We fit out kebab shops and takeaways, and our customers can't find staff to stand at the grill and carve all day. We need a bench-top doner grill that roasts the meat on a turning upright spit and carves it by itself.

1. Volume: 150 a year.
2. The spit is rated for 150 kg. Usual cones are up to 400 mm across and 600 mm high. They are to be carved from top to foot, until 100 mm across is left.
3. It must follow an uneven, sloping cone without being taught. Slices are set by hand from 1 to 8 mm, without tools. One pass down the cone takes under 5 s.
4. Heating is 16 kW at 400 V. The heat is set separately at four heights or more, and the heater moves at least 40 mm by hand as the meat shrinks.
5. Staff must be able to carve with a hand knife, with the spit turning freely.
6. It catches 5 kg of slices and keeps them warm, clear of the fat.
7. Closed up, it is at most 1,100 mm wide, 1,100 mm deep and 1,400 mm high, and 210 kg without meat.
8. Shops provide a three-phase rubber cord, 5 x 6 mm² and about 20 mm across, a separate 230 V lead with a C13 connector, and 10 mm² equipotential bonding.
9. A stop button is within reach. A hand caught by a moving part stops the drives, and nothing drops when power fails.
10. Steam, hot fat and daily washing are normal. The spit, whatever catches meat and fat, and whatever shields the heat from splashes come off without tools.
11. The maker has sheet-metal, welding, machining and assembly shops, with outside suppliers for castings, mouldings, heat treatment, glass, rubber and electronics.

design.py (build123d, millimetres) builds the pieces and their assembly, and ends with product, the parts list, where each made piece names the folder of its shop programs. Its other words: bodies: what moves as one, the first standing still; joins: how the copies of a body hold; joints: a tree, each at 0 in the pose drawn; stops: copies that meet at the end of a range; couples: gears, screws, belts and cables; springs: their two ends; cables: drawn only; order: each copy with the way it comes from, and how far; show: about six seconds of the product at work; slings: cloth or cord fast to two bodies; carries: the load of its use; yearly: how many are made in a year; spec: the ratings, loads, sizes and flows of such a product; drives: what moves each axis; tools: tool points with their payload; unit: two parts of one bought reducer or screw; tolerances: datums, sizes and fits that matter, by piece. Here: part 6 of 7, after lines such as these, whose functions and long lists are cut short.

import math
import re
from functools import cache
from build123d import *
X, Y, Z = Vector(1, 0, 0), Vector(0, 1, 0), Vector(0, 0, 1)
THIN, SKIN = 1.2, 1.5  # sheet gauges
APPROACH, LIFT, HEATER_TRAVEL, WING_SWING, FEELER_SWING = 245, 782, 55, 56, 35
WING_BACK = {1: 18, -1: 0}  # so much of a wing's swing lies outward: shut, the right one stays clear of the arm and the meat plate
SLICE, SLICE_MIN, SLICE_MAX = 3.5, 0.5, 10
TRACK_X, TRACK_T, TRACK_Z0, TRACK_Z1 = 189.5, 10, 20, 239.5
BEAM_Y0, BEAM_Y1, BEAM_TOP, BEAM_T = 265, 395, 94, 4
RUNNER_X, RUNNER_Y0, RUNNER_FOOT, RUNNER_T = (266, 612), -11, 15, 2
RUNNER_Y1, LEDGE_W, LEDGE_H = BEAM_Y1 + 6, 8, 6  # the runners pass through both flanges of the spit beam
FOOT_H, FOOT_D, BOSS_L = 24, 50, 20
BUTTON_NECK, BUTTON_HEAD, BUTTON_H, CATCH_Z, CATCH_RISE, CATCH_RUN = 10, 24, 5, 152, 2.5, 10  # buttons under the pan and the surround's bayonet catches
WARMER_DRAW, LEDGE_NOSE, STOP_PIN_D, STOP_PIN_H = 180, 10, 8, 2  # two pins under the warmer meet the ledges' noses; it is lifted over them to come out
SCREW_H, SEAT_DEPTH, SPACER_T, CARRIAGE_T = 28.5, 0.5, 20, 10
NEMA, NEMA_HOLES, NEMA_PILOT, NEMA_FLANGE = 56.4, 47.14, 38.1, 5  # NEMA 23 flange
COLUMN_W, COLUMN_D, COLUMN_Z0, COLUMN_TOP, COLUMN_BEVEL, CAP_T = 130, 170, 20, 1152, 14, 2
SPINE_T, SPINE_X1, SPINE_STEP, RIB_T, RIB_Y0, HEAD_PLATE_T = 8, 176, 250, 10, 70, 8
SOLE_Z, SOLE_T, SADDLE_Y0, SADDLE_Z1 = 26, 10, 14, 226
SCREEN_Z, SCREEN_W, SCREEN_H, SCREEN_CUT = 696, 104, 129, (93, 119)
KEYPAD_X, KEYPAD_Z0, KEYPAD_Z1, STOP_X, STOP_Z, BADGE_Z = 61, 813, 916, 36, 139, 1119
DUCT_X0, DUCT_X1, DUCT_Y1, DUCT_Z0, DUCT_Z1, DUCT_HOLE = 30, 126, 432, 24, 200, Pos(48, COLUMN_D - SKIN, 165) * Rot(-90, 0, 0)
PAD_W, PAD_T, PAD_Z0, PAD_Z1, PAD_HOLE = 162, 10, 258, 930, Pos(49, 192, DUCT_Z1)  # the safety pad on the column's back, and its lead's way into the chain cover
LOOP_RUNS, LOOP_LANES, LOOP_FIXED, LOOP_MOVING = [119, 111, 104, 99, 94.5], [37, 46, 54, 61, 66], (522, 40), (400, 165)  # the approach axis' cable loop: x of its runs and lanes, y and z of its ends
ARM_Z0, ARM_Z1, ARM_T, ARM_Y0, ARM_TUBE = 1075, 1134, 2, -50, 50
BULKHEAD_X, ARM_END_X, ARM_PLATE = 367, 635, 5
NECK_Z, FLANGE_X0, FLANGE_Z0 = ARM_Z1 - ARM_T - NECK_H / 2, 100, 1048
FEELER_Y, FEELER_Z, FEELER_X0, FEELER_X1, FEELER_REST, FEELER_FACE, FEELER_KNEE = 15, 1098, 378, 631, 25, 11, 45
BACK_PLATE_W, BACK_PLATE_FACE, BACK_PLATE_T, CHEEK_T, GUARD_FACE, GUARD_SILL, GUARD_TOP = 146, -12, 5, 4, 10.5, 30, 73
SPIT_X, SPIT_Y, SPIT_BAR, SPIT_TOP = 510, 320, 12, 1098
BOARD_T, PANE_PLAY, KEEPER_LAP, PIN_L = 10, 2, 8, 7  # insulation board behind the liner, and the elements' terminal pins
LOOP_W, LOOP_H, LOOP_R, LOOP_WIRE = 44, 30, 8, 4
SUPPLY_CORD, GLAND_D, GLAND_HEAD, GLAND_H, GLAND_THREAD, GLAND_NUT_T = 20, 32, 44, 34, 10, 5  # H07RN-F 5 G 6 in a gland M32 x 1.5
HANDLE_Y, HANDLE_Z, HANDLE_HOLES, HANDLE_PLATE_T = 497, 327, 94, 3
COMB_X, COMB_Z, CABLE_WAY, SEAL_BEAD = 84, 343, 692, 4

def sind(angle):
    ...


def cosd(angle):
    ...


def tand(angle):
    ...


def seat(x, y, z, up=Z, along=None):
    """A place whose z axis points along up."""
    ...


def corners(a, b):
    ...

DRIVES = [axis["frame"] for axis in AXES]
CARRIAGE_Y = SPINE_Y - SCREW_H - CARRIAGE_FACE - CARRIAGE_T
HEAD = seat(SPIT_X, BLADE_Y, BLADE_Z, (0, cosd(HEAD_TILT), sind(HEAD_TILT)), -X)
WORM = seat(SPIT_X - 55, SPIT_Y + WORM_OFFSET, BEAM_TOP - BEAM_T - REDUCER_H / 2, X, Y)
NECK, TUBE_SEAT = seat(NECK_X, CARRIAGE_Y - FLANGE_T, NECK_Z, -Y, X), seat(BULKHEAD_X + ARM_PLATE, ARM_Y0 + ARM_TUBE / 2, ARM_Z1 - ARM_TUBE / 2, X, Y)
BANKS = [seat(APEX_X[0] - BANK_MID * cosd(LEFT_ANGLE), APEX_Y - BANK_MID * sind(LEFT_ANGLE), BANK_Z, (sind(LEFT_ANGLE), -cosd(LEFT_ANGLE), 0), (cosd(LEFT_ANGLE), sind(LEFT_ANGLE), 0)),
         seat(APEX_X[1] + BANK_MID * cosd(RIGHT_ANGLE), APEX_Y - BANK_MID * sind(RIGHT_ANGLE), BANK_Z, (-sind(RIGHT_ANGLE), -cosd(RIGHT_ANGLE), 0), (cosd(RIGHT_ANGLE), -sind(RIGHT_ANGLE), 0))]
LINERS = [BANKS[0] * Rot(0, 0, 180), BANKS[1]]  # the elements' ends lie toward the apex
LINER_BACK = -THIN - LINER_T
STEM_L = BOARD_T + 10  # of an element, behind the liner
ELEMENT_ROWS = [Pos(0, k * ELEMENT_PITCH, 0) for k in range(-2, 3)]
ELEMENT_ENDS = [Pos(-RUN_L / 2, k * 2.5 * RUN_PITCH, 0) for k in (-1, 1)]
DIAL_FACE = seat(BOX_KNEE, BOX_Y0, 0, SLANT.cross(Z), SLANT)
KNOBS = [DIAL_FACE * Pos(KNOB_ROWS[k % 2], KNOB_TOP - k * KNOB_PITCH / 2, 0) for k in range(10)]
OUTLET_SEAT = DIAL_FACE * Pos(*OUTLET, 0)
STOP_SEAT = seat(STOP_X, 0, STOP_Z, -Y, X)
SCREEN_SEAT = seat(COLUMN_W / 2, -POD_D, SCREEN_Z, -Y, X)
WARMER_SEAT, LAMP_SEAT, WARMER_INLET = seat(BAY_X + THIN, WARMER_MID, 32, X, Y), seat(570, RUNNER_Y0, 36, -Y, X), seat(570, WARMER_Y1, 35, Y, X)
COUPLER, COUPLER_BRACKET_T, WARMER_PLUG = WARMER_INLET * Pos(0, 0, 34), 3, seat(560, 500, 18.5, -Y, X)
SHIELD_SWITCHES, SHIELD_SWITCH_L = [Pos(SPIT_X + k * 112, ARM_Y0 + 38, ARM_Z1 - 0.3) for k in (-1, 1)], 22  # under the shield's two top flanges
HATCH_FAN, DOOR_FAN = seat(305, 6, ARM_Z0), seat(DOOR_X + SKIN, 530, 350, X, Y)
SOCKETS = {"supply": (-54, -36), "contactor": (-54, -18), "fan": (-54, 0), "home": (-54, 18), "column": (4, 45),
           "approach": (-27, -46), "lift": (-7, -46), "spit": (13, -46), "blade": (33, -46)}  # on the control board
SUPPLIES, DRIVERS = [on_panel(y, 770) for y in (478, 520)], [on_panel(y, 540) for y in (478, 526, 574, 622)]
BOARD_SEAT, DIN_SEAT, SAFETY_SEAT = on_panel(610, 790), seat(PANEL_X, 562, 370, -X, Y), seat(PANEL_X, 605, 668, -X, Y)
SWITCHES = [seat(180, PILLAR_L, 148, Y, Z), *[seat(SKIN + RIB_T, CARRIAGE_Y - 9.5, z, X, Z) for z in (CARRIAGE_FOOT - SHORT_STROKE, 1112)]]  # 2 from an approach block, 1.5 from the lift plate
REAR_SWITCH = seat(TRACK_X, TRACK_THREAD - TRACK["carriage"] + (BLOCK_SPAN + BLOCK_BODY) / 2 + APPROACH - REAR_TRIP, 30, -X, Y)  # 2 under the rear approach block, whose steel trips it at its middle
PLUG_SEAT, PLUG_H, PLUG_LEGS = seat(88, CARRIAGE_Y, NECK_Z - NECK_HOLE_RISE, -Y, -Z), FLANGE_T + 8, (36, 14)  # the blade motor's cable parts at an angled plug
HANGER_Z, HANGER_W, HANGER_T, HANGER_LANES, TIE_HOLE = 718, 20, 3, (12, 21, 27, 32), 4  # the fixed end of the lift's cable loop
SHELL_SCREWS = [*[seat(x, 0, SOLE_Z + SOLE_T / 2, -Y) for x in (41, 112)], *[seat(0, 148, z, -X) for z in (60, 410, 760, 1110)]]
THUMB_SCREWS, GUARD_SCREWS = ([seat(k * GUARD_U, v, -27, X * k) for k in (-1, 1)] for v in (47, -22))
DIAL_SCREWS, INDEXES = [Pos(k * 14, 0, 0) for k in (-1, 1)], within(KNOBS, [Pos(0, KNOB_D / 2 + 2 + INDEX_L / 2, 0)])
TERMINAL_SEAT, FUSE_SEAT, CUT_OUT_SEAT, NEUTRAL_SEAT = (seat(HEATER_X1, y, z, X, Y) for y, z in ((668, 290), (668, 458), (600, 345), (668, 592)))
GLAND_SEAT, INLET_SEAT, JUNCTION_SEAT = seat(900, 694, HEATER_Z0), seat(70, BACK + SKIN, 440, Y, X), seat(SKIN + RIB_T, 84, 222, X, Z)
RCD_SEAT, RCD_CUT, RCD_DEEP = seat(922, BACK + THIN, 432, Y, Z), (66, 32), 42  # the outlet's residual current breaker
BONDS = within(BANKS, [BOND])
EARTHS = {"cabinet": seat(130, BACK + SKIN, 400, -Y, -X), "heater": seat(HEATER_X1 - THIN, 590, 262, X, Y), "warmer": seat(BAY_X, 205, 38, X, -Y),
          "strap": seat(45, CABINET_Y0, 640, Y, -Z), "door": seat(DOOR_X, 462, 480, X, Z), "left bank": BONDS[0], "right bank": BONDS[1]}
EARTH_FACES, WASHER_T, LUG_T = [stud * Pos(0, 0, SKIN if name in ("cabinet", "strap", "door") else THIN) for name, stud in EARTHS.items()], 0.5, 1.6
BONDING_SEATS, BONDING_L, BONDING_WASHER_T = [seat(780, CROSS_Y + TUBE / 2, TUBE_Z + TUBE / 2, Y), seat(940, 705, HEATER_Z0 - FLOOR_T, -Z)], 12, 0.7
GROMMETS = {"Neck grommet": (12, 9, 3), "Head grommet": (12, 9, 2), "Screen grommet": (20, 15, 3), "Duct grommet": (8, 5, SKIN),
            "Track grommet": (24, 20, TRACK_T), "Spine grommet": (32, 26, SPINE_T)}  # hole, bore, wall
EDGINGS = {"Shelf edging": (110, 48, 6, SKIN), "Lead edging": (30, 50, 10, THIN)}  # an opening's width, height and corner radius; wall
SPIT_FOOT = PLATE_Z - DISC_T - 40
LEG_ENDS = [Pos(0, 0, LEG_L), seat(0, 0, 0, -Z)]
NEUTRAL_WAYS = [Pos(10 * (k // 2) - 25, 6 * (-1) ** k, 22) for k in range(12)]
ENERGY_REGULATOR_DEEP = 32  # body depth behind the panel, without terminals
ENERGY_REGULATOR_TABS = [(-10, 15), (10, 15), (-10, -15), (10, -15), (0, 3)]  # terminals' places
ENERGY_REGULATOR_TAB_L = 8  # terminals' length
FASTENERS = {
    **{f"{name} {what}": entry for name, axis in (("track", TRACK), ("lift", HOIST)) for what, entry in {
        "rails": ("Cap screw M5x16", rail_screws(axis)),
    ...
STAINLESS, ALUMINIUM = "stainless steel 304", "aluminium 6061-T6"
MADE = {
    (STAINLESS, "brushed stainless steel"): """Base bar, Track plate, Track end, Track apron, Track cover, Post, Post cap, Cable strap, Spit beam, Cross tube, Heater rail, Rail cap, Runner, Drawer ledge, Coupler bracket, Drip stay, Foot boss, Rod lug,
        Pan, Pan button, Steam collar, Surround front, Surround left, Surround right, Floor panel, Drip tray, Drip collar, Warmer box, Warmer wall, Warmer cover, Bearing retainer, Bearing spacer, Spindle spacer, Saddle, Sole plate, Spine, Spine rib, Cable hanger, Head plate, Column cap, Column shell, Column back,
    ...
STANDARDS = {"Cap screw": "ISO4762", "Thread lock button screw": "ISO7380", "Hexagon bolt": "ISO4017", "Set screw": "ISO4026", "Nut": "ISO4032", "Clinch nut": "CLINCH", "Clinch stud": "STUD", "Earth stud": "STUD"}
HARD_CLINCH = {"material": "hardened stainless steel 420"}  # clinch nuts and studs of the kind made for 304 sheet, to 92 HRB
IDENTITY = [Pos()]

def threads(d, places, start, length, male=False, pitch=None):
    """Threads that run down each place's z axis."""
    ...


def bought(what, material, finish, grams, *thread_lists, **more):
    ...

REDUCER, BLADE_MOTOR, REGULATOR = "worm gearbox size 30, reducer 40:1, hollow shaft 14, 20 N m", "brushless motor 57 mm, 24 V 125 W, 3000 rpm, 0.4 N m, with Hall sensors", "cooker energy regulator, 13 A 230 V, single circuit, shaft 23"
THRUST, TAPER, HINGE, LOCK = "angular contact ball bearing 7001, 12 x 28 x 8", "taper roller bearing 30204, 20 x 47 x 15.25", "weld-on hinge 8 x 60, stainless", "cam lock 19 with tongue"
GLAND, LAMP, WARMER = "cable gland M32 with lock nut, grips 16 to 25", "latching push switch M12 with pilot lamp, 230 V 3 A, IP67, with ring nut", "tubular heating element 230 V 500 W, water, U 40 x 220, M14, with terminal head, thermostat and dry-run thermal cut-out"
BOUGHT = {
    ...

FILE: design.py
    "Cam lock": bought(LOCK, "zinc", "chrome", 22, threads(19, IDENTITY, 1, 15, True, 1)), "Lock plug": bought(LOCK, "zinc", "chrome", 14), "Lock nut": bought(LOCK, "steel", "zinc steel", 6, threads(19, IDENTITY, -4, 4, False, 1)), "Lock tongue": bought(LOCK, "steel", "zinc steel", 10),
    "Power supply 24 V": bought("enclosed power supply 230 V to 24 V 350 W", "aluminium", "aluminium", 760), "Power supply 48 V": bought("enclosed power supply 230 V to 48 V 350 W, 700 W peak for 5 s", "aluminium", "aluminium", 760),
    "Stepper driver": bought("closed-loop stepper driver 48 V 5 A, with ready output", "aluminium", "black paint", 280), "Blade driver": bought("brushless motor driver 24 V 15 A, limit set to 12 A, with status lamp and ready output", "aluminium", "#24508c paint", 280),
    "DIN rail": bought("top-hat rail 35 x 7.5, 208 long", "steel", "zinc steel", 70), "Circuit breaker": bought("residual current circuit breaker with overcurrent trip (RCBO), 2 pole 230 V 6 A 30 mA, rail clip", "PA6 V0", "white plastic", 200),
    "Short DIN rail": bought("top-hat rail 35 x 7.5, 134 long", "steel", "zinc steel", 45),
    "Safety relay": bought("safety relay 24 V, two channels with cross-fault detection, feedback loop and monitored reset, 3 contacts 6 A, rail clip", "PA6 V0", "#d6d000 plastic", 160),
    "Blade contactor": bought("modular contactor 25 A, 2 closing and 2 opening poles, coil 24 V, 36 wide, rail clip", "PA6 V0", "dark grey plastic", 250),
    "Contactor": bought("contactor 4 pole 25 A with mirror contact, coil 24 V, rail clip", "PA6 V0", "dark grey plastic", 380), "Rail terminals": bought("row of rail terminals with earth terminal, rail clip", "PA6 V0", "grey plastic", 130),
    "Heater pane": bought("glass-ceramic pane 246 x 804 x 4", "glass", "clear", 2030), "Heater liner": bought("moulded vermiculite insulation board 244 x 802 x 26", "vermiculite", "#2a1c1c paint", 1850),
    "Pane gasket": bought("ceramic fibre gasket tape 10 x 3, pressed to 2, laid in high-temperature stove cement", "ceramic fibre felt", "black fabric", 12),
    "Heating element": bought("formed tubular heating element 230 V 1600 W, with shouldered M8 ferrules", STAINLESS, "#f0202c paint", 480, threads(8, ELEMENT_ENDS, BOARD_T, STEM_L - BOARD_T, True), threads(4, ELEMENT_ENDS, STEM_L, PIN_L, True)),
    "Insulation board": bought("microporous insulation board 244 x 802 x 10, 1000 C, 0.025 W/mK, in glass cloth", "ceramic fibre felt", "white fabric", 590),
    "Element lock washer": bought("toothed lock washer DIN 6798 for M8", "stainless spring steel 301", "stainless steel", 0.7),
    "Terminal cap": bought("ceramic terminal cap 12 x 9, M4", "ceramic", "white plastic", 2, threads(4, IDENTITY, -PIN_L - 0.5, PIN_L + 0.5)),
    "Energy regulator": bought(REGULATOR, "phenolic", "white plastic", 45), "Regulator front": bought(REGULATOR, "zinc steel", "zinc steel", 22.5, threads(4, DIAL_SCREWS, 0, 3)),
    "Regulator terminals": bought(REGULATOR, "brass", "nickel plated", 1.7), "Regulator shaft": bought(REGULATOR, "zinc steel", "zinc steel", 6.1),
    "Heat knob": bought("cooker control knob 56, D shaft 6", "PA6-GF30", "black plastic", 28), "Socket outlet": bought("panel socket outlet CEE 7/3, 2 poles and earth, 230 V 16 A, with lid, IP54", "PA6 V0", "black plastic", 45),
    "Outlet breaker": bought("panel-mount residual current circuit breaker, 2 pole 230 V 16 A 30 mA, front IP65", "PA6 V0", "grey plastic", 110),
    "Handle": bought("bridge handle, holes 94, M6", "bakelite", "black plastic", 50, threads(6, [seat(k * HANDLE_HOLES / 2, 0, 0, -Z) for k in (-1, 1)], 0, 12)),
    "Terminal block": bought("ceramic terminal block, 5 pole 400 V 40 A", "ceramic", "white plastic", 120, threads(4, [Pos(k * 38, 0, 8) for k in (-1, 1)], 0, 8)),
    "Neutral bar": bought("neutral bar in a ceramic housing, 63 A, one way 10 mm2 and twelve 2.5 mm2", "ceramic", "white plastic", 110, threads(4, [Pos(k * 38, 0, 8) for k in (-1, 1)], 0, 8)),
    "Fuse block": bought("ceramic fuse block 400 V, three 32 A fuses and one 10 A fuse", "ceramic", "white plastic", 220, threads(4, [Pos(k * 38, 0, 8) for k in (-1, 1)], 0, 8)),
    "Safety cut-out": bought("safety thermostat, 3 pole 400 V 32 A thermal cut-out, manual reset", "ceramic", "white plastic", 140, threads(4, [Pos(k * 38, 0, 8) for k in (-1, 1)], 0, 8)),
    "Mains inlet": bought("appliance inlet C14 with two-pole switch and 10 A fuse, 230 V", "PA6 V0", "black plastic", 35),
    "Earth lug": bought("bare ring terminal 6 mm2, M4", "copper, tinned", "tin", 1.5), "Toothed lock washer": bought("toothed lock washer DIN 6798 for M4", "stainless spring steel 301", "stainless steel", 0.2),
    **{name: bought(f"rubber grommet for a {hole} mm hole, {hole} x {bore}, {wall} mm panel", "rubber", "black rubber", 1, flexible=True) for name, (hole, bore, wall) in GROMMETS.items()},
    **{name: bought(f"silicone rubber grommet edging for a {width} x {height} opening, {wall} mm panel", "silicone", "black rubber", 3, flexible=True) for name, (width, height, _, wall) in EDGINGS.items()},
    "Junction box": bought("sensor junction box, 9 keyed sockets, 24 V", "PBT", "grey plastic", 70),
    "Supply gland": bought(GLAND, "brass", "nickel", 110, threads(GLAND_D, IDENTITY, 0, GLAND_THREAD, True, 1.5)), "Gland nut": bought(GLAND, "brass", "nickel", 22, threads(GLAND_D, IDENTITY, -GLAND_NUT_T, GLAND_NUT_T, False, 1.5)),
    "Bonding stud": bought(f"weld stud M6 x {BONDING_L}, stainless", STAINLESS, "stainless steel", 2.7, threads(6, IDENTITY, -BONDING_L, BONDING_L, True)),
    "Bonding lock washer": bought("toothed lock washer DIN 6798 for M6", "stainless spring steel 301", "stainless steel", 0.4),
    **{part: {"bought": f"{STANDARDS[part.rpartition(' ')[0]]} {part.rpartition(' ')[2]}", "finish": "stainless steel", **(HARD_CLINCH if part.startswith(("Clinch", "Earth")) else {})} for part, _ in FASTENERS.values()},
}
PIECES = {**{name.strip(): {"folder": name.strip().lower().replace(" ", "_"), "material": material, "finish": finish} for (material, finish), names in MADE.items() for name in names.split(",")}, **BOUGHT}
for name, planned in {  # made pieces that screw into each other
    "Plunger body": threads(16, IDENTITY, 1.2, 3.7, True, 1), "Arm end": threads(16, [seat(ARM_END_X, FEELER_Y, FEELER_Z, -X)], 0, ARM_PLATE, False, 1),
    "Plunger pin": threads(5, IDENTITY, -38, 10, True), "Spindle": threads(6, IDENTITY, 0.2, 11) + threads(12, IDENTITY, 42.2, 7.8, True, 1), "Blade screw": threads(6, IDENTITY, 1.5, 7.2, True),
    "Thumb screw": threads(5, IDENTITY, 1.5, 5.1, True), "Blade back plate": threads(5, THUMB_SCREWS, SKIN + 0.1, BACK_PLATE_T), "Thickness screw": threads(6, IDENTITY, 12, 22, True), "Thickness nut": threads(6, IDENTITY, -17, 22),
    "Arm tube": threads(5, [TUBE_SEAT.inverse() * place for place in SHIELD_SWITCHES], -0.3, ARM_T, False, 0.5),
    "Foot boss": threads(10, IDENTITY, -BOSS_L, BOSS_L), "Sole plate": threads(6, [Pos(56, 24, SOLE_Z + SOLE_T)], 0, SOLE_T) + threads(5, SHELL_SCREWS[:2], SKIN, 11),
    "Spit": threads(6, IDENTITY, SPIT_FOOT - SPIT_TOP, 12), "Spit point": threads(6, IDENTITY, 1.5, 8.5, True), "Heater leg": threads(8, LEG_ENDS, 0, 18), "Glide": threads(8, IDENTITY, -16, 14, True),
}.items():
    PIECES[name]["threads"] = planned


def copies(names):
    """'Pan, Runner-1..2' as a list of copies."""
    found = [re.fullmatch(r"(.+?)(?:-(\d+)(?:\.\.(\d+))?)?", name.strip()).groups() for name in names.split(",")]
    return [f"{piece}-{k}" for piece, first, last in found for k in range(int(first or 1), int(last or first or 1) + 1)]


def of(tag):
    """The copies in a set of fasteners."""
    part, places = FASTENERS[tag]
    before = sum(len(p) for other, p in list(FASTENERS.values())[:list(FASTENERS).index(tag)] if other == part)
    return [f"{part}-{before + k + 1}" for k in range(len(places))]


def up(place):
    return Plane(place).z_dir


def rounded(vector):
    return [round(v, 5) for v in vector]


def put(names, way=Z, travel=60, *then):
    """One step; more vectors after travel are further straight moves on the way out."""
    step = {"put": [names] if names[0] == "@" else copies(names)}
    return [{**step, "path": [rounded(v) for v in (way * travel, *then)]} if then else {**step, "from": rounded(way), "travel": travel}]


def fit(*tags, travel=0, then=()):
    """Steps that put in sets of fasteners, one step for each direction."""
    steps = {}
    for tag in tags:
        part, places = FASTENERS[tag]
        for name, place in zip(of(tag), places):
            steps.setdefault((tag, *rounded(up(place) * (-1 if "stud" in part else 1))), []).append(name)
    return [step for (tag, *way), names in steps.items() for step in put(", ".join(names), Vector(way), travel or int(re.search(r"M\d+x?(\d*)", FASTENERS[tag][0])[1] or 8) + 4, *then)]


def group(name, steps, *way):
    return [{"group": name, "steps": steps}] + put("@" + name, *way)


def drive_steps(name, tag, n):
    """Bearings, ball screw, coupling and motor of a linear axis, built on the bench."""
    along, out = up(DRIVES[n - 1]), Plane(DRIVES[n - 1]).y_dir
    pairs = [step for k in (2 * n, 2 * n - 1) for step in put(f"Thrust bearing outer ring-{k}, Thrust bearing inner ring-{k}", along, 30)]
    screw = put(f"{name} ball screw, {name} ball nut") + put(f"Nut housing-{n}", -along, 900) + fit(f"{tag} nut") + put(f"End bearing outer ring-{n}, End bearing inner ring-{n}", along, 20)
    motor = f"{name} motor, {name} motor shaft, {name} encoder" + ", Lift brake" * (n == 2)
    return put(f"Dowel 5x12-{2 * n - 1}..{2 * n}", out, 20) + group(f"{tag} drive", put(f"Drive housing-{n}") + pairs + put(f"Bearing retainer-{n}", along, 20) + fit(f"{tag} retainer") + group(f"{tag} screw", screw, along, 70) + put(f"Bearing spacer-{n}", -along, 80)
                 + put(f"Bearing lock nut-{n}", -along, 80) + put(f"Screw coupling-{n}", -along, 60) + put(motor, -along, 40) + fit(f"{tag} motor"), out, 200) + fit(f"{tag} drive") + put(f"Stop buffer-{n}", out, 40) + fit(f"{tag} stop")


def cassette_steps(side, n):
    out = up(BANKS[n - 1])
    return group(f"{side} cassette", put(f"Element cassette-{n}") + fit(f"{side} cassette nuts", f"{side} bank earth") + earth_steps(f"{side} bank") + put(f"Insulation board-{n}", out, 50) + put(f"Heater liner-{n}", out, 50) + put(f"Heating element-{5 * n - 4}..{5 * n}", out, 70)
                 + put(f"Element lock washer-{10 * n - 9}..{10 * n}", -out, 24) + fit(f"{side} cassette elements", travel=24) + put(f"Terminal cap-{10 * n - 9}..{10 * n}", -out, 12) + put(f"Pane gasket-{n}", out, 20), -out, 10, Y * 260)


def pane_steps(n):
    out = up(BANKS[n - 1])
    return put(f"Heater pane-{n}", Z, LOOP_H + 1, out * 40, Y * -300) + put(f"Pane keeper-{n}", out, 40, Z * 60)


def shoe_steps(n, way):
    return group(f"shoe {n}", put(f"Slide shoe-{n}") + put(f"Linear ball bush-{n}", -Y), way, 200)


def bonding_steps(n):
    """Stud, washer and nut of an equipotential terminal."""
    out = up(BONDING_SEATS[n - 1])
    return put(f"Bonding stud-{n}", out) + put(f"Bonding lock washer-{n}", out) + fit(f"bonding nut {n}", travel=BONDING_L + 4)


def earth_steps(name, *then):
    """Washer, lug and nut on an earth stud."""
    n = list(EARTHS).index(name) + 1
    return put(f"Toothed lock washer-{n}", up(EARTHS[name]), 14, *then) + put(f"Earth lug-{n}", up(EARTHS[name]), 14, *then) + fit(f"{name} earth nut", then=then)


def wing_steps(name, n):
    return group(name, put(name) + put(f"Wing rod-{n}", Z, 900) + put(f"Wing sector-{n}") + put(f"Wing pin-{n}", Z, 30), Z, 16, Y * -60, Z * 900)


W, V, DIALS = up(HEAD), Plane(HEAD).y_dir, up(DIAL_FACE)
BASE = (put("Base bar") + put("Track plate") + put("Post") + put("Post cap") + put("Cable strap", -X) + put("Rod lug-1..2", X) + put("Spit beam") + put("Cross tube") + put("Heater rail", X) + put("Rail cap", -Y) + put("Foot boss-1..2", -Z)
        + put("Runner-1..2", -Z, 70) + put("Drawer ledge-1..2, Coupler bracket", -Z) + put("Drip stay-1..2") + bonding_steps(1) + put("Track grommet", X, 20)
        + put("Warmer coupler", -Y, 40) + put("Warmer coupler nut", Y, 30) + put("Warmer plug", Y, 300) + fit("feet") + put("Levelling foot-1, Levelling stud-1", -Z, 100) + put("Levelling foot-2, Levelling stud-2", -Z, 100))
SPIT_SHAFT = put("Spit shaft") + put("Taper bearing cone", -Z, 100) + put("Spit bearing outer ring, Spit bearing inner ring") + put("Parallel key", X, 20)
SPIT_DRIVE = (group("spit bearings", put("Spit housing") + put("Taper bearing cup") + group("spit shaft", SPIT_SHAFT, Z, 130) + put("Spit seal"), Z, 100)
              + group("reducer", put("Worm reducer, Worm wheel, Worm") + put("Spit motor, Spit motor shaft, Spit encoder", -X) + fit("spit motor"), -Z, 100) + fit("spit housing")
              + group("hub", put("Hub") + put("Centre ball") + put("Drive ball-1..2") + put("Hub cap") + fit("hub cap")) + put("Hub pin", X, 60))
APPROACH_AXIS = (group("heater guide", put("Slide rod") + shoe_steps(1, -Y) + put("Stop collar", -Y, 120) + shoe_steps(2, Y), Z, 60) + fit("slide rod") + put("Approach rail-1..2", -X) + fit("track rails")
                 + put("Approach block-1..4", -Y, 200) + put("Limit switch-3", -X) + fit("rear switch") + drive_steps("Approach", "track", 1)
                 + group("track end", put("Track end") + put("Front buffer", Y) + fit("buffer") + put("Switch pillar-1..2", Y) + fit("pillars") + put("Home switch", Y) + fit("track switch")
                         + put("Track blind roller, Track blind", Y) + fit("Track blind"), -Y) + fit("track end") + put("Block spacer-1..4", -X))

COLUMN_CORE = (group("column core", put("Spine") + put("Sole plate", -Y) + put("Saddle", X) + put("Spine grommet", Y, 20) + put("Column foot", -Z) + fit("column foot"), -X) + fit("track blocks", "track nut block")
               + group("rib", put("Spine rib") + put("Cable hanger", X), -X) + fit("rib", "rib foot") + put("Lift rail, Long lift rail", -Y, 200) + fit("lift rails") + put("Lift block-1..3", Z, 200) + drive_steps("Lift", "lift", 2))
CARRIAGE = put("Block spacer-5..7", Z, 200) + put("Lift plate", Z, 200) + fit("lift blocks", "lift nut block") + put("Tie mount-2, Dowel 5x12-5..6", -Y) + fit("plate tie")
COLUMN_SWITCHES = put("Limit switch-1..2, Tie mount-1, Junction box", -Y, 100) + fit("lift switches", "rib tie", "junction box")
HEAD_PLATE = group("head plate", put("Head plate") + put("Top buffer", -Z) + put("Slot blind roller, Slot blind", -Z) + fit("Slot blind")) + fit("head plate")
CUTTER = (put("Quill") + put("Spindle bearing outer ring-1, Spindle bearing inner ring-1", W, 30) + put("Spindle seal", W, 20) + group("spindle", put("Spindle") + put("Dowel 3x6", W, 15), W, 70)
          + put("Spindle spacer", -W) + put("Spindle bearing outer ring-2, Spindle bearing inner ring-2", -W) + put("Bearing lock nut-3", -W) + put("Spindle coupling", -W) + put("Blade motor, Blade motor shaft", -W) + put("Motor standoff-1..4", -W, 80)
          + group("thrust plate", put("Thrust plate") + put("Thickness nut", -W), -W) + fit("thrust plate"))
HOOD = put("Motor hood") + put("Hood chin", -V) + put("Screw plate", W, 200) + fit("hood end") + put("Knob wave washer", -W) + put("Thickness screw", -W) + put("Retaining clip", -V, 8, W * 200)
ARM = (group("arm", put("Arm lid") + put("Spring stud", -Z) + put("Arm neck", -Z) + put("Arm front", -Z) + put("Arm face", -Z) + put("Arm rear", -Z) + put("Arm bulkhead", X) + group("arm floor", put("Arm floor") + fit("hatch nuts"), -Z) + put("Neck flange", Y) + put("Arm tube", X) + put("Arm end", X) + put("Shield tongue", -Z) + put("Shield pin-1..2")
             + put("Head cheek-1..2", (V - W).normalized()) + put("Blade back plate", W) + put("Neck grommet-1..2", -X) + put("Head grommet", -Y, 20) + put("Shield switch-1..2", Z, 30) + put("Feeler bush", X, 15, Y * 60) + put("Feeler spring", -Z, 10, X * -8, Z * -60)
             + group("lever", put("Feeler lever") + put("Dowel 3x12-3"), -Z, 6, X * -8, Z * -60) + put("Dowel 3x12-1..2", X, 20, Y * 60) + put("Feeler stub", X, 25, Y * 60) + fit("lever", travel=40)
             + put("Sensor magnet", -X, 5, Z * -60) + put("Sensor spacer-1", -X, 12, Z * -60) + put("Sensor spacer-2", -X, 18, Z * -60) + put("Angle sensor", -Z) + fit("sensor")
             + group("hatch", put("Arm hatch") + put("Arm fan") + fit("arm fan"), -Z) + fit("hatch") + put("Feeler", X, 2.9, Y * 60)
             + group("plunger", put("Plunger body") + put("Plunger spring", -X) + put("Plunger pin", -X) + put("Ball knob", X), X)
             + put("Quill sleeve", -W, 200) + fit("sleeve") + group("cutter", CUTTER, -W, 220) + fit("pointers") + group("hood", HOOD, -W, 220) + fit("hood")
             + put("Blade", W) + put("Blade screw", W) + put("Blade guard", W) + fit("guard") + put("Thumb screw-1", X) + put("Thumb screw-2", -X), -Y, 200) + fit("neck") + put("Blade plug", -Y) + fit("blade plug"))
SHELL = (put("Column shell") + group("pod bracket", put("Pod bracket") + fit("pod nuts"), -Y) + put("Screen grommet", -Y) + group("slot strip", put("Slot strip") + fit("strip nuts"), Y, 120) + fit("strip") + put("Column filter", X, 20, Y * 160)
         + put("Keypad, Name plate, Stop legend", -Y) + put("Emergency stop body, Emergency stop button", -Y) + put("Emergency stop nut", Y, 200) + put("Emergency stop contacts", Y, 200)
         + group("pod", put("Screen pod") + put("Touch panel, Touch glass", -Y) + put("Panel clamp-1..2", Y) + fit("panel clamps"), -Y) + fit("pod"))
COLUMN_COVERS = (group("shell", SHELL, -Y, 200) + fit("shell foot", "shell side") + put("Slot curtain", X) + put("Column back", Y, 100, Z * 1200) + fit("column back") + group("chain cover", put("Chain cover") + put("Cable bridge", Y), Y, 6, Z * 1200) + fit("chain cover")
                 + put("Duct grommet", Z, 20) + put("Safety pad", Y) + put("Column cap") + fit("cap", "cap bolts"))
CONTROLS = (put("Backplate") + put("Power supply 24 V, Power supply 48 V, Stepper driver-1..3, Blade driver", -X)
            + group("rail", put("DIN rail") + put("Circuit breaker", -Y) + put("Contactor", Y, 150) + put("Rail terminals", Y, 100), -X)
            + group("short rail", put("Short DIN rail") + put("Contactor-2", Y, 100) + put("Safety relay", Y) + put("Blade contactor", -Y), -X) + fit("units")
            + put("Board standoff-1..4", -X) + put("Control board", -X) + fit("board"))
DOOR = put("Cabinet door") + put("Splash baffle-1..2", X) + put("Hinge door half-1..2", -Y) + fit("door earth") + earth_steps("door") + put("Cam lock-1, Lock plug-1", -X) + put("Cam lock-2, Lock plug-2", -X) + put("Lock nut-1..2", X) + put("Cabinet filter", X) + put("Cabinet fan", X) + fit("door fan")
CABINET = (group("cabinet", put("Cabinet") + fit("backplate studs", "cabinet earth", "strap earth") + earth_steps("cabinet", Y * -20, X * -160) + earth_steps("strap", Y * 20, X * -100) + put("Mains inlet", Y) + fit("inlet") + fit("inlet nuts", travel=40, then=[X * -100])
                 + put("Cabinet shelf", -Z, 260) + put("Shelf edging", Z, 20, Y * -60, X * -160) + put("Cabinet roof") + put("Hinge pin half-1..2", -Y) + put("Backplate spacer-1..6", -X, 220) + group("controls", CONTROLS, -X, 220) + fit("backplate", travel=220)
                 + group("comb", put("Cable comb") + fit("comb nuts"), Y, 30, X * -140) + fit("comb") + group("door", DOOR, Z, 20, X * -60) + put("Lock tongue-2", X, 30, Z * -900) + put("Lock tongue-1", X, 30, Z * -340), Z, 1150) + fit("cabinet")
           + [{"put": copies("Post seal"), "in_place": "poured"}])
DOWN = Z * -60
WARMER_STEPS = (put("Warmer box") + put("Warmer stop pin-1..2", -Z) + fit("warmer nuts", travel=50) + group("warmer wall", put("Warmer wall") + fit("warmer earth")) + earth_steps("warmer", DOWN) + group("element", put("Warmer element") + put("Sealing ring-1..2", X), -X, 25, Z * 60)
                + put("Warmer element nut-1..2", X, 22, DOWN) + put("Warmer terminal head", X, 22, DOWN) + put("Pilot lamp", -Y) + put("Lamp nut", Y, 30, DOWN) + put("Warmer inlet", Y) + put("Warmer inlet nut", -Y, 30, DOWN)
                + put("Bay gasket", -Z) + put("Bay spacer-1..4", -Z) + put("Warmer cover", -Z) + fit("warmer"))
PAN, SURROUND = put("Pan") + put("Pan button-1..6", -Z) + put("Steam collar-1..2"), put("Surround front") + put("Surround left", Y) + put("Surround right", Y) + put("Surround stud-1", -X) + put("Surround stud-2", X)
TRAYS = (group("warmer", WARMER_STEPS, -Y, WARMER_DRAW - 1, Z * (STOP_PIN_H + 0.2), Y * -160) + group("apron", put("Track apron") + fit("apron nut"), Z, 250) + fit("apron", "apron front") + group("drip tray", put("Drip tray") + put("Drip collar"), Z, 200)
         + group("pan", PAN, -Y, 400) + put("Floor panel-1..2", Z, 200) + put("Track cover", Z, 2, Y * -460) + group("surround", SURROUND, Z, CATCH_RISE, Y * -CATCH_RUN, Z * 24, Y * -600))
BOX_BACK = put("Knob box back") + put("Splash baffle-3..4", -Y) + fit("box lid nuts") + put("Outlet breaker", Y) + fit("breaker", "breaker nuts")
HEATER = (group("heater", put("Heater floor") + group("face", put("Heater face") + fit("cassette studs") + put("Pane loop-1", up(BANKS[0])) + put("Pane loop-2", up(BANKS[1]))) + group("left wall", put("Heater left wall") + fit("left wall nuts"), -X)
                + group("right wall", put("Heater right wall") + fit("right wall nuts", "heater earth") + put("Lead edging-1..5", X, 20), X) + group("roof", put("Heater roof") + fit("roof nuts", "keeper nuts")) + put("Leg bracket", -Z)
                + put("Heater leg-1..2", -Z, 140) + fit("legs") + group("knob box", put("Knob box") + fit("box nuts"), X, 160) + put("Knob box lid") + bonding_steps(2) + put("Glide-1..2", -Z) + put("Handle", X) + put("Handle plate", -X, 30, Y * 300) + fit("handle", travel=40, then=[Y * 260])
                + put("Terminal block, Fuse block, Safety cut-out, Neutral bar", X, 4, Y * 200) + fit("terminal block", travel=40, then=[Y * 200]) + earth_steps("heater", Y * 200) + cassette_steps("left", 1) + cassette_steps("right", 2) + fit("cassette stud nuts", "cassettes")
                + pane_steps(1) + pane_steps(2) + fit("keepers")
                + [step for k in range(1, 11) for step in put(f"Energy regulator-{k}, Regulator front-{k}, Regulator terminals-{k}, Regulator shaft-{k}", -DIALS, 26, Y * 200)] + fit("regulators") + put("Heat knob-1..10", DIALS)
                + put("Socket outlet", DIALS) + fit("outlet") + fit("outlet nuts", travel=40, then=[Y * 140]) + put("Supply gland", Z, 12, Y * 80) + put("Gland nut", -Z) + put("Heater back", Y) + fit("heater back") + group("box back", BOX_BACK, Y) + fit("box back", "box lid"), Z, 1100) + fit("shoes"))
WING_STEPS = wing_steps("Right wing", 1) + wing_steps("Left wing", 2) + put("Wave washer-1..2") + fit("sectors")
SPIT_STEPS = group("spit", put("Spit socket") + put("Spit") + put("Spit disc", Z, 900) + put("Riser seat", Z, 900) + put("Spit point") + group("riser", put("Riser post") + put("Riser disc"), Z, 900) + put("Meat cone", Z, 800), Z, 1100) + put("Meat plate", -Y, 300)
HOLDER = put("Dowel 5x12-7..8") + group("holder", put("Top holder") + put("Holder boss")) + fit("holder") + put("Top socket", Z, 110) + put("Wing screw", X)


def named(*step_lists):
    return [name for steps in step_lists for step in steps for name in (named(step["steps"]) if "steps" in step else step["put"]) if name[0] != "@"]


def rotor(name, n):
    return copies(f"{name} ball screw, {name} motor shaft, Thrust bearing inner ring-{2 * n - 1}..{2 * n}, End bearing inner ring-{n}, Bearing spacer-{n}, Bearing lock nut-{n}, Screw coupling-{n}")


# A later entry takes its copies from the earlier ones
MEMBERS = {
    "column": named(COLUMN_CORE, COLUMN_SWITCHES, HEAD_PLATE, COLUMN_COVERS) + copies("Approach block-1..4, Block spacer-1..4, Approach ball nut, Nut housing-1, Track blind") + of("track nut"),
    "arm": named(CARRIAGE, ARM) + copies("Lift block-1..3, Lift ball nut, Nut housing-2, Splash shield, Slot blind") + of("lift nut"),
    "approach screw": rotor("Approach", 1), "lift screw": rotor("Lift", 2),
    "cutter": named(CUTTER) + of("pointers"),
    "blade": copies("Spindle, Dowel 3x6, Blade, Blade screw, Spindle bearing inner ring-1..2, Spindle spacer, Bearing lock nut-3, Spindle coupling, Blade motor shaft"),
    "thickness knob": copies("Thickness screw, Retaining clip"),
    "door": named(DOOR), **{f"lock {n}": copies(f"Lock plug-{n}, Lock tongue-{n}") for n in (1, 2)},
    "feeler": copies("Feeler, Feeler stub, Feeler lever, Dowel 3x12-3, Sensor magnet") + of("lever"),
    "plunger": copies("Plunger pin, Ball knob"), "stop button": copies("Emergency stop button"),
    "spit": named(SPIT_STEPS) + copies("Worm wheel, Spit shaft, Parallel key, Taper bearing cone, Spit bearing inner ring, Hub, Hub pin, Hub cap, Drive ball-1..2, Centre ball") + of("hub cap"),
    "pan": named(PAN, SURROUND) + copies("Floor panel-1..2"), "warmer": named(WARMER_STEPS),
    "meat plate": copies("Meat plate"), "worm": copies("Worm, Spit motor shaft"), "top socket": copies("Top socket"),
    "heater": named(HEATER, WING_STEPS) + copies("Slide shoe-1..2, Linear ball bush-1..2"),
    **{name.lower(): copies(f"{name}, Wing rod-{n}, Wing pin-{n}, Wing sector-{n}") for n, name in ((1, "Right wing"), (2, "Left wing"))},
    **{f"pane {n}": copies(f"Heater pane-{n}") for n in (1, 2)},
    **{f"knob {k}": copies(f"Heat knob-{k}, Regulator shaft-{k}") for k in range(1, 11)},
}
OWNER = {name: body for body, names in MEMBERS.items() for name in names}


def join(kind, *pairs):
    """Each pair is 'copies: copies'; a single copy on either side meets all those on the other."""
    out = []
    for pair in pairs:
        a, b = (copies(side) if isinstance(side, str) else side for side in (pair.split(":") if isinstance(pair, str) else pair))
        out += [[p, q, kind] for p, q in zip(a * (len(b) if len(a) == 1 else 1), b * (len(a) if len(b) == 1 else 1))]
    return out


def joint(name, kind, on, moves, at, axis, span=None, **more):
    return {"name": name, "type": kind, "on": on, "moves": moves, "at": rounded(at), "axis": rounded(axis), **({"range": span} if span else {}), **more}


def stop(name, at, pair):
    return {"joint": name, "at": at, "between": copies(pair)}


def point(place, x=0, y=0, z=0):
    return rounded((place * Pos(x, y, z)).position)


def cable(d, finish, *route, bend=3.5):
    """A cable along straight runs, bent to a radius of so many diameters. A body's name tells what carries the places after it; a place with a direction is an end of a free loop."""
    legs = []
    for item in route:
        if isinstance(item, str):
            body = item
        else:
            legs.append((body, Vector(item[0]), Vector(item[1])) if len(item) == 2 else (body, Vector(item), None))
    through = []
    for k, (body, at, way) in enumerate(legs):
        before, after = ((b - a).normalized() if a != b else None for a, b in ((legs[max(k - 1, 0)][1], at), (at, legs[min(k + 1, len(legs) - 1)][1])))
        if way or not (before and after):
            through.append([body, rounded(at), rounded(way or before or after)])
        else:
            reach = bend * d * tand(before.get_angle(after) / 2)
            through += [[body, rounded(at - before * reach), rounded(before)], [body, rounded(at + after * reach), rounded(after)]]
    return {"d": d, "finish": finish, "through": through}


POWER, SIGNAL, EARTH, HOT = "black rubber", "grey plastic", "green plastic", "white silicone"
BRAID = "white fabric"  # the elements' leads: nickel in glass braid, 400 C


def plug(name, lift=0):
    """A socket of the control board, or a place that far in front of it."""
    return point(BOARD_SEAT, *SOCKETS[name], 11.6 + lift)


def driver(k, rise, lift=0):
    return point(DRIVERS[k], rise, 0, 75 + lift)


def link(d, finish, a, b, x):
    """A lead between two terminals that face the door, led round at x."""
    return cable(d, finish, "frame", a, (x, *a[1:]), (x, *b[1:]), b)


def to_column(d, finish, start, lane, k, inside, *end):
    """From the cabinet down through the shelf, round the approach axis' loop and in at the column's back."""
    x, y, run, cross, low = LOOP_LANES[k], CABLE_WAY - 8 + 7 * k, LOOP_RUNS[k], 440 + 8 * k, LOOP_FIXED[1]
    a, _, c = DUCT_HOLE.position + Vector(*[(-6, 0, 4), (-4, 0, -6), (4, 0, 6), (7, 0, -1.5), (4.5, 0, -7.5)][k])
    return cable(d, finish, "frame", start, (lane, *start[1:]), (lane, y, 320 - 10 * k), (lane, y, 200), (run, y, 110), (run, y, low), (run, cross, low), (x, cross, low), ((x, *LOOP_FIXED), Y),
                 "column", ((x, *LOOP_MOVING), -Y), (x, 260, LOOP_MOVING[1]), (a, 200, c), (a, inside, c), *end)


def to_lift_loop(d, k, y):
    """Up the rib, past its tie mount, and over to the hanger."""
    x, tip, top = SKIN + RIB_T + 12 + d / 2, SKIN + RIB_T + HANGER_T + d / 2, 800 - 10 * k
    return [(x, y, 390), (x, y, top), (tip, HANGER_LANES[k], top), ((tip, HANGER_LANES[k], HANGER_Z), -Z), "arm"]


def to_neck(x, z, aside=0):
    """From the lift plate in at the side of the arm's neck."""
    y = CARRIAGE_Y - PLUG_H + aside
    return [(x, y, z), (164, y, z), (162, 12, z)]


def socket(k, out=0):
    return point(JUNCTION_SEAT, 9 * k - 36, 12 + out, 12)


def lug(k, out=14):
    return point(EARTH_FACES[k], out, 0, WASHER_T + 2.1)


def tab(k, n, out=0):
    """Terminal n of regulator k."""
    return point(KNOBS[k], *ENERGY_REGULATOR_TABS[n], -THIN - ENERGY_REGULATOR_DEEP - ENERGY_REGULATOR_TAB_L - out)


def heater_leads(k):
    """Regulator k's feed from the cut-out, its own neutral from the bar, and both leads of its element."""
    source, row = point(CUT_OUT_SEAT, 4.5 * k - 20, 20, 18), LINERS[k % 2] * ELEMENT_ROWS[k // 2 if k % 2 == 0 else 4 - k // 2]
    way = NEUTRAL_SEAT * NEUTRAL_WAYS[11 - k]
    leads = [cable(3, HOT, "heater", source, (*source[:2], max(tab(k, 2)[2] - 25, source[2] + 15)), tab(k, 2, 14), tab(k, 2)), cable(3, HOT, "heater", point(way, z=-4), point(way, z=26), tab(k, 3, 16), tab(k, 3))]
    for n, end in enumerate(ELEMENT_ENDS):
        x, y, pin = point(row * end, z=LINER_BACK - STEM_L - PIN_L / 2)
        side = math.copysign(1, pin - row.position.Z)
        z = row.position.Z + (8 + 8 * (k % 2)) * side
        leads.append(cable(3, BRAID, "heater", tab(k, n), tab(k, n, 14), (846, 692, z), (790, 692, z), *[(620, 712, z), (494, 712, z)] * (k % 2 == 0), (x, y, z), (x, y, pin - 2 * side)))
    return leads


# Supply rails
#   400 V 3N, 28/21/21 A: supply gland, terminal block (earth, three phases, neutral at its poles 1, 2, 3, 5 and 4), 32 A fuses, safety cut-out, one regulator (7 A) for each of the ten elements.
#     Each regulator has its own 1.5 mm2 neutral to the neutral bar; 6 mm2 join the bar to the terminal block (28 A at most).
#     A 10 A fuse on a 21 A phase and the neutral bar feed the earthed socket outlet through a 30 mA breaker. The 500 W warmer plugs in there: lead, coupler, inlet, lit switch, thermostat, element.
#   230 V 6 A, a lead of its own: mains inlet with switch and fuse, and a residual current breaker for the 24 V supply and, through both contactors, the 48 V supply.
#   48 V 7.3 A, 14.6 A peak: the three stepper drivers (5 A peak) for the approach, lift and spit motors; each encoder returns to its driver.
#   24 V 14.6 A: control board, touch panel, both fans, home, limit and shield switches, safety relay; through both contactors, the blade driver (12 A peak) and blade motor.
#   5 V 0.5 A, on the board: controller, the feeler's angle sensor, and the keypad, whose keys share one analogue input and whose lamps share one data line.
#   The stop button's two contacts, each in series with one plate of the safety pad, are the safety relay's two channels, in a cable of their own; a press on the pad shorts one to the other, which trips the relay too.
#     The relay feeds the lift brake and the coils of both contactors, and watches their mirror contacts: tripped, it cuts all four drives, and the brake holds the arm.
#     The blade contactor's coil is fed with theirs: as it drops out, two poles part two of the blade motor's phases from its driver, and two join them to the third, which shorts its windings. The third phase stays on the driver, and the Hall cores pass the contactor by.
#     The start key's second contact resets it: 24 V come back on the column cable's RESET core, and cross the board to the relay's cable without passing the controller.
#   The two shield switches lie in series, on an input of their own: with the splash shield raised or off, the blade stops and the lift does not go down.
#   The four drivers' ready outputs lie in series. If one trips or loses its supply, the board cuts the brake's current without the controller, and tells it.
#   Earth: cabinet, door, warmer, heater and both element cassettes have a stud each; the outlet's earth contact is wired to the heater's, and the warmer's stud to its plug.
#   The blade motor's cable has 3 x 1 mm2 and five Hall cores; it and the others in the two loops are rated for continuous flexing at 6.8 diameters.
BREAKER, CONTACTOR, TERMINALS = [lambda y, z, mid=mid, depth=depth: point(DIN_SEAT, mid + y, z, depth) for mid, depth in ((-65, 52.5), (-10, 60.2), (52, 32.9))]
CONTACTOR_2, RELAY, BLADE_CONTACTOR = [lambda y, z, mid=mid, depth=depth: point(SAFETY_SEAT, mid + y, z, depth) for mid, depth in ((6, 60.2), (41, 60.2), (-35.7, 52.5))]
SUPPLY_24, SUPPLY_48 = [lambda z, seat=seat: point(seat, z, 0, 115) for seat in SUPPLIES]
BLADE_CABLE = 7.5
COIL_X, COIL_Y, COIL_R = 672, 130, 45
CABLES = [
    cable(7, POWER, "frame", point(INLET_SEAT, z=-30), (70, 640, 440), (70, 497, 402), BREAKER(0, -32)),
    cable(3, EARTH, "frame", point(INLET_SEAT, 8, 12, -30), (78, 668, 428), (78, 668, 400), lug(0, 52), lug(0)),
    link(5, POWER, BREAKER(-9, 32), SUPPLY_24(-95), 45),
    link(5, POWER, BREAKER(9, 32), CONTACTOR_2(-10, 30), 82), link(5, POWER, CONTACTOR_2(-10, -30), CONTACTOR(-10, 30), 76), link(5, POWER, CONTACTOR(-14, -30), SUPPLY_48(-95), 48),
    link(5, POWER, SUPPLY_24(-75), TERMINALS(-22, -25), 44), link(5, POWER, TERMINALS(-10, 25), CONTACTOR_2(14, 30), 92), link(5, POWER, CONTACTOR_2(14, -30), CONTACTOR(14, 30), 82), link(5, POWER, CONTACTOR(14, -30), driver(3, -48), 85),
    *[link(5, POWER, SUPPLY_48(-80 + 10 * k), driver(k, -48), 50) for k in range(3)],
    link(4, POWER, SUPPLY_24(-55), plug("supply"), 52), link(4, SIGNAL, plug("contactor"), RELAY(4, -36), 90), link(4, SIGNAL, RELAY(-5, 36), CONTACTOR(0, -30), 92), link(3, SIGNAL, RELAY(-5, -36), CONTACTOR_2(2, -30), 94),
    link(3, SIGNAL, CONTACTOR_2(-18, 30), BLADE_CONTACTOR(-5, 32), 94), link(6, POWER, driver(3, -25), BLADE_CONTACTOR(-5, -32), 68),
    *[link(4, SIGNAL, plug(name), driver(k, 45), 66 - 3 * k) for k, name in enumerate(("approach", "lift", "spit", "blade"))],
    cable(3, POWER, "frame", plug("fan"), plug("fan", 88), (COMB_X, 448, COMB_Z - 20), ((COMB_X - 20, 448, COMB_Z - 20), -X), "door", ((14, 458, 400), Z), (14, 458, 430), (14, 490, 430), point(DOOR_FAN, -40, 60, 9.5)),
    cable(3, EARTH, "frame", lug(3), (lug(3, 30), -Z), "door", (lug(4, 30), -Z), lug(4)),
    *[cable(d, finish, "frame", driver(0, rise), driver(0, rise, 30), (136, y, 300), (136, y, z), (136, 620, z), (110, 570, z), (110, end, z), (TRACK_X - SCREW_H - NEMA / 2, end, z)) for d, finish, rise, y, z, end in ((6, POWER, -25, 676, 116, 525), (4, SIGNAL, 15, 686, 108, 540))],
    cable(4, SIGNAL, "frame", plug("home"), plug("home", 25), (136, 696, 730), (136, 696, 164), (136, 650, 164), (186, 600, 164), (186, 380, 164), (185, 75, 150), point(SWITCHES[0], 0, 3, 12)),
    cable(4, SIGNAL, "frame", plug("home"), plug("home", 34), (128, 675, 724), (128, 675, 130), (140, 650, 70), (183.5, 600, 66), (183.5, 500, 62), point(REAR_SWITCH, 68, 0, 6), point(REAR_SWITCH, 20, 0, 6)),
    cable(4, SIGNAL, "frame", driver(2, 15), driver(2, 15, 30), (135, 708, 300), (135, 708, 37.5), (135, 626, 37.5), (330, 626, 37.5), (330, 350, 38), point(WORM, 0, -20, -91)),
    cable(6, POWER, "frame", driver(2, -25), driver(2, -25, 30), (127, 704, 300), (127, 704, 46.5), (127, 626, 46.5), (410, 626, 46.5), point(WORM, NEMA / 2, -17.5, -45)),
    to_column(6, POWER, driver(1, -25), 70, 2, 70, (92, 62, 110), (92, 104, 110)),
    to_column(4, SIGNAL, driver(1, 15), 80, 3, 80, (80, 76, 47), (92, 104, 47)),
    to_column(7, SIGNAL, plug("column"), 60, 1, 110, (70, 84, 222), point(JUNCTION_SEAT, z=22)),
    to_column(4, SIGNAL, RELAY(5, 36), 75, 4, 100, (64, 84, 200), point(JUNCTION_SEAT, -22, 0, 22)),
    cable(4, POWER, "column", socket(0), socket(0, 20), (70, 58, 150), (92, 80, 72), (92, 104, 72)),
    cable(4, SIGNAL, "column", socket(1), socket(1, 22), (36, 70, 150), point(STOP_SEAT, 5, 10, -46)),
    cable(5, SIGNAL, "column", socket(2), socket(2, 44), (65, 26, 560), (65, 26, 619), (65, -33, 619), point(SCREEN_SEAT, 0, 0.2 - SCREEN_CUT[1] / 2, -22)),
    cable(3, SIGNAL, "column", socket(3), socket(3, 52), (KEYPAD_X, 16, 500), (45, 16, KEYPAD_Z0 - 20), (KEYPAD_X, 16, KEYPAD_Z0 + 20), (KEYPAD_X, 0, KEYPAD_Z0 + 20)),
    *[cable(3, SIGNAL, "column", socket(k), socket(k, out), point(switch, y=19.5 + out, z=6), point(switch, y=8, z=6)) for k, out, switch in ((7, 12, SWITCHES[1]), (6, 16, SWITCHES[2]))],
    to_column(BLADE_CABLE, POWER, BLADE_CONTACTOR(-13, -32), 50, 0, 66, (42, 66, 290), *to_lift_loop(BLADE_CABLE, 0, 87), (point(PLUG_SEAT, PLUG_LEGS[0], 0, PLUG_H), Z)),
    cable(BLADE_CABLE, POWER, "arm", *to_neck(PLUG_SEAT.position.X + PLUG_LEGS[1], PLUG_SEAT.position.Z), (330, -28, 1112), (SPIT_X, -24, 1119), ((SPIT_X, -54, 1119), -Y),
          "cutter", (point(HEAD, 0, -NEMA / 2, -134), (V - W).normalized()), bend=3.1),
    cable(4, SIGNAL, "column", socket(4), socket(4, 34), (25.5, 50, 330), *to_lift_loop(4, 1, 79), ((74, 87, 1080), Z), *to_neck(74, NECK_Z + 6.6), (270, 19, FEELER_Z), (BULKHEAD_X - 22, FEELER_Y, FEELER_Z)),
    cable(3, POWER, "column", socket(5), socket(5, 27), (25, 55, 320), *to_lift_loop(3, 2, 74), ((69, 87.5, 1080), Z), *to_neck(69, NECK_Z + 10.2, 1.7), (288, -11, 1112), point(HATCH_FAN, -18, -12, 10)),
    cable(3, SIGNAL, "column", socket(8), socket(8, 22), (25, 60, 330), *to_lift_loop(3, 3, 70), ((64, 87.5, 1080), Z), *to_neck(64, NECK_Z + 10.2, -1.7), (330, -20, 1104), (380, -24, 1104),
          point(SHIELD_SWITCHES[0], z=-SHIELD_SWITCH_L - 14), point(SHIELD_SWITCHES[0], z=-SHIELD_SWITCH_L)),
    cable(3, SIGNAL, "arm", *[point(SHIELD_SWITCHES[k], z=-SHIELD_SWITCH_L - drop) for k, drop in ((0, 0), (0, 18), (1, 18), (1, 0))]),
    cable(4, SIGNAL, "column", (PAD_HOLE.position.X, COLUMN_D + PAD_T / 2, PAD_Z0), (PAD_HOLE.position.X, COLUMN_D + PAD_T / 2, PAD_Z0 - 12), point(PAD_HOLE, z=22), point(PAD_HOLE, z=-35), point(PAD_HOLE, y=-112, z=-35),
          point(STOP_SEAT, -5, 10, -62), point(STOP_SEAT, -5, 10, -46)),
    cable(SUPPLY_CORD, POWER, "heater", point(GLAND_SEAT, z=GLAND_H), point(GLAND_SEAT, z=-GLAND_THREAD)),
    *[cable(4, HOT if k else EARTH, "heater", point(GLAND_SEAT, *a, GLAND_H), (*point(GLAND_SEAT, *a)[:2], 282), point(TERMINAL_SEAT, 12 * k - 24, -8, 44), point(TERMINAL_SEAT, 12 * k - 24, -8, 18)) for k, a in enumerate([(0, 0), *corners(7, 7)])],
    cable(4, EARTH, "heater", point(TERMINAL_SEAT, -24, 8, 18), point(TERMINAL_SEAT, -24, 8, 42), point(TERMINAL_SEAT, -24, -28, 42), lug(1, 54), lug(1)),
    cable(8, HOT, "heater", point(TERMINAL_SEAT, 6, 15, 16), point(FUSE_SEAT, 6, -25, 16)), cable(8, HOT, "heater", point(FUSE_SEAT, -8, -25, 20), point(CUT_OUT_SEAT, 60, 0, 20), point(CUT_OUT_SEAT, 27, 0, 20)),
    # The outlet: live from the 10 A fuse and neutral from the bar, both through its breaker; earth from the heater's stud
    cable(3, HOT, "heater", point(FUSE_SEAT, 24, -15, 40), point(FUSE_SEAT, 24, -15, 58), point(RCD_SEAT, 22, -36, -28), point(RCD_SEAT, 22, 0.2 - RCD_CUT[1] / 2, -28)),
    cable(3, HOT, "heater", point(NEUTRAL_SEAT * NEUTRAL_WAYS[1], z=-4), point(NEUTRAL_SEAT * NEUTRAL_WAYS[1], z=20), (880, 698, 520), point(RCD_SEAT, 70, 0, -20), point(RCD_SEAT, RCD_CUT[0] / 2 - 0.2, 0, -20)),
    *[cable(3, HOT, "heater", point(RCD_SEAT, 0.2 - RCD_CUT[0] / 2, 6 * k, -32), point(RCD_SEAT, -120, 6 * k, -32), point(OUTLET_SEAT, 9.5 * k, 0, -50), point(OUTLET_SEAT, 9.5 * k, 0, -28)) for k in (-1, 1)],
    cable(3, EARTH, "heater", lug(1), lug(1, 36), point(OUTLET_SEAT, 0, -12, -56), point(OUTLET_SEAT, 0, -12, -28)),
    # Each cassette, which the elements' sheaths are clamped to, has an earth lead to the terminal block
    *[cable(3, EARTH, "heater", lug(k), lug(k, 36), *[(x, y, BONDS[0].position.Z + rise) for x, y in (*way, (790, 692), (858, 692))], point(TERMINAL_SEAT, -24, 8, 36 + rise), point(TERMINAL_SEAT, -24, 8, 18))
      for k, rise, way in ((5, 2, [(494, 712), (620, 712)]), (6, -2, []))],
    cable(5, HOT, "heater", point(TERMINAL_SEAT, 12, 8, 18), point(TERMINAL_SEAT, 12, 8, 58), point(NEUTRAL_SEAT, 12, -75, 58), point(NEUTRAL_SEAT, 12, -35, 11), point(NEUTRAL_SEAT, 12, -13, 11)),
    *[lead for k in range(10) for lead in heater_leads(k)],
    # The warmer's lead does not move with the drawer. It lies coiled beside the right runner, and is plugged into the outlet for use
    cable(7, POWER, "frame", point(COUPLER, z=26), (COUPLER.position.X, RUNNER_Y1 + 35, 35), (COIL_X + COIL_R, RUNNER_Y1 + 35, 42),
          *[((COIL_X + COIL_R * cosd(a), COIL_Y - COIL_R * sind(a), 42 - a / 45), (-sind(a), -cosd(a), 0)) for a in range(0, 541, 90)], (COIL_X - COIL_R + 6, 400, 12), (COIL_X - COIL_R + 6, 600, 12), point(WARMER_PLUG, z=-100), point(WARMER_PLUG, z=-46)),
    cable(7, HOT, "warmer", point(WARMER_INLET, z=-8), point(WARMER_INLET, z=-30), point(WARMER_SEAT, 58, 0, 64), point(WARMER_SEAT, 20, 0, 64), point(WARMER_SEAT, 20, 0, 36)),
    *[cable(3, HOT, "warmer", point(WARMER_SEAT, -38, 3 * k, 28), point(WARMER_SEAT, -56, 3 * k, 28), point(LAMP_SEAT, 0, 2 * k, -44), point(LAMP_SEAT, 0, 2 * k, -26)) for k in (-1, 1)],
    cable(3, EARTH, "warmer", point(WARMER_SEAT, 38, 6, 3), lug(2)),
]
THICKNESS, DRAW = [SLICE_MIN - SLICE, SLICE_MAX - SLICE], BEAM_Y0 - RUNNER_Y0 + 4
SWING = {hand: [-back, WING_SWING - back] for hand, back in WING_BACK.items()}
product = {
    "name": "Automatic doner kebab grill robot",
    "yearly": 150,
    "pieces": PIECES,
    "bodies": {"frame": copies("Base bar"), **{body: [name for name, owner in OWNER.items() if owner == body] for body in MEMBERS}},

    "joins": [
        # TIG welds; the track plate is stitch welded, clamped flat in a jig; the pod bracket is spot welded, the pane loops are plug welded from behind; the studs and the shield's pins are stud welded
        *join("weld", "Base bar: Track plate, Post", "Track plate: Post, Cable strap, Rod lug-1..2, Spit beam, Cross tube", "Post: Post cap", "Heater rail: Spit beam, Cross tube, Rail cap", "Spit beam: Foot boss-1, Runner-1..2, Drip stay-1..2",
              "Cross tube: Foot boss-2, Drip stay-1..2, Bonding stud-1", "Runner-1..2: Drawer ledge-1..2", "Runner-2: Coupler bracket", "Pan: Pan button-1..6, Steam collar-1..2", "Surround front: Surround left, Surround right", "Surround left, Surround right: Surround stud-1..2",
              "Drip tray: Drip collar", "Warmer box: Warmer wall, Warmer stop pin-1..2", "Spine: Sole plate, Saddle", "Sole plate: Saddle", "Spine rib: Cable hanger", "Chain cover: Cable bridge", "Column shell: Pod bracket",
              "Arm lid: Spring stud, Arm neck, Arm front, Arm face, Arm rear, Arm bulkhead", "Arm floor: Arm front, Arm face, Arm rear, Arm bulkhead", "Arm face: Arm front, Arm bulkhead",
              "Arm neck: Neck flange, Arm rear, Arm front", "Arm tube: Arm bulkhead, Arm end, Shield tongue, Shield pin-1..2, Head cheek-1..2",
              "Blade back plate: Head cheek-1..2", "Motor hood: Hood chin", "Spit: Spit socket, Spit disc", "Spit disc: Riser seat", "Riser post: Riser disc", "Top holder: Holder boss", "Cabinet: Cabinet roof, Cabinet shelf, Hinge pin half-1..2", "Cabinet door: Hinge door half-1..2, Splash baffle-1..2", "Knob box back: Splash baffle-3..4",
              "Heater floor: Heater face, Heater left wall, Heater right wall, Knob box, Bonding stud-2", "Heater roof: Heater face, Heater left wall, Heater right wall", "Heater face: Heater left wall, Heater right wall, Pane loop-1..2",
              "Knob box: Heater right wall, Knob box lid", "Right wing: Wing rod-1, Wing sector-1", "Left wing: Wing rod-2, Wing sector-2", "Wing sector-1..2: Wing pin-1..2"),
        *join("press", *[(of(tag), sheet) for tag, sheet in (("apron nut", "Track apron"), ("warmer nuts", "Warmer box"), ("strip nuts", "Slot strip"), ("pod nuts", "Pod bracket"), ("comb nuts", "Cable comb"),
              ("backplate studs", "Cabinet"), ("cabinet earth", "Cabinet"), ("strap earth", "Cabinet"), ("door earth", "Cabinet door"), ("heater earth", "Heater right wall"), ("warmer earth", "Warmer wall"), ("hatch nuts", "Arm floor"),
              ("cassette studs", "Heater face"), ("left cassette nuts", "Element cassette-1"), ("right cassette nuts", "Element cassette-2"), ("left bank earth", "Element cassette-1"), ("right bank earth", "Element cassette-2"),
              ("left wall nuts", "Heater left wall"), ("right wall nuts", "Heater right wall"),
              ("box nuts", "Knob box"), ("box lid nuts", "Knob box back"), ("roof nuts", "Heater roof"), ("keeper nuts", "Heater roof"))],
              "End bearing inner ring-1..2: Approach ball screw, Lift ball screw", "Spit housing: Taper bearing cup, Spit bearing outer ring, Spit seal", "Spit shaft: Taper bearing cone, Spit bearing inner ring, Hub pin", "Hub: Hub pin",
              "Quill: Spindle bearing outer ring-1..2, Spindle seal", "Spindle: Dowel 3x6", "Thrust plate: Thickness nut", "Arm bulkhead: Feeler bush, Dowel 3x12-1..2", "Feeler lever: Dowel 3x12-3",
              "Track plate: Dowel 5x12-1..2", "Spine: Dowel 5x12-3..4", "Lift plate: Dowel 5x12-5..6", "Post cap: Dowel 5x12-7..8", "Slide shoe-1..2: Linear ball bush-1..2", "Heat knob-1..10: Regulator shaft-1..10", "Worm: Spit motor shaft"),
        *join("clamp", "Screw coupling-1: Approach ball screw, Approach motor shaft", "Screw coupling-2: Lift ball screw, Lift motor shaft", "Spindle coupling: Spindle, Blade motor shaft", "DIN rail: Circuit breaker, Contactor, Rail terminals",
              "Short DIN rail: Contactor-2, Safety relay, Blade contactor", "Stop collar: Slide rod"),
        *join("glue", "Column shell: Keypad, Name plate, Column filter", "Head plate: Top buffer", "Feeler stub: Sensor magnet", "Slot curtain: Slot strip, Arm neck", "Touch panel: Touch glass", "Heater liner-1..2: Pane gasket-1..2",
              "Slot blind: Arm neck", "Track blind: Saddle", "Column back: Safety pad", "Post seal: Cabinet roof, Post"),
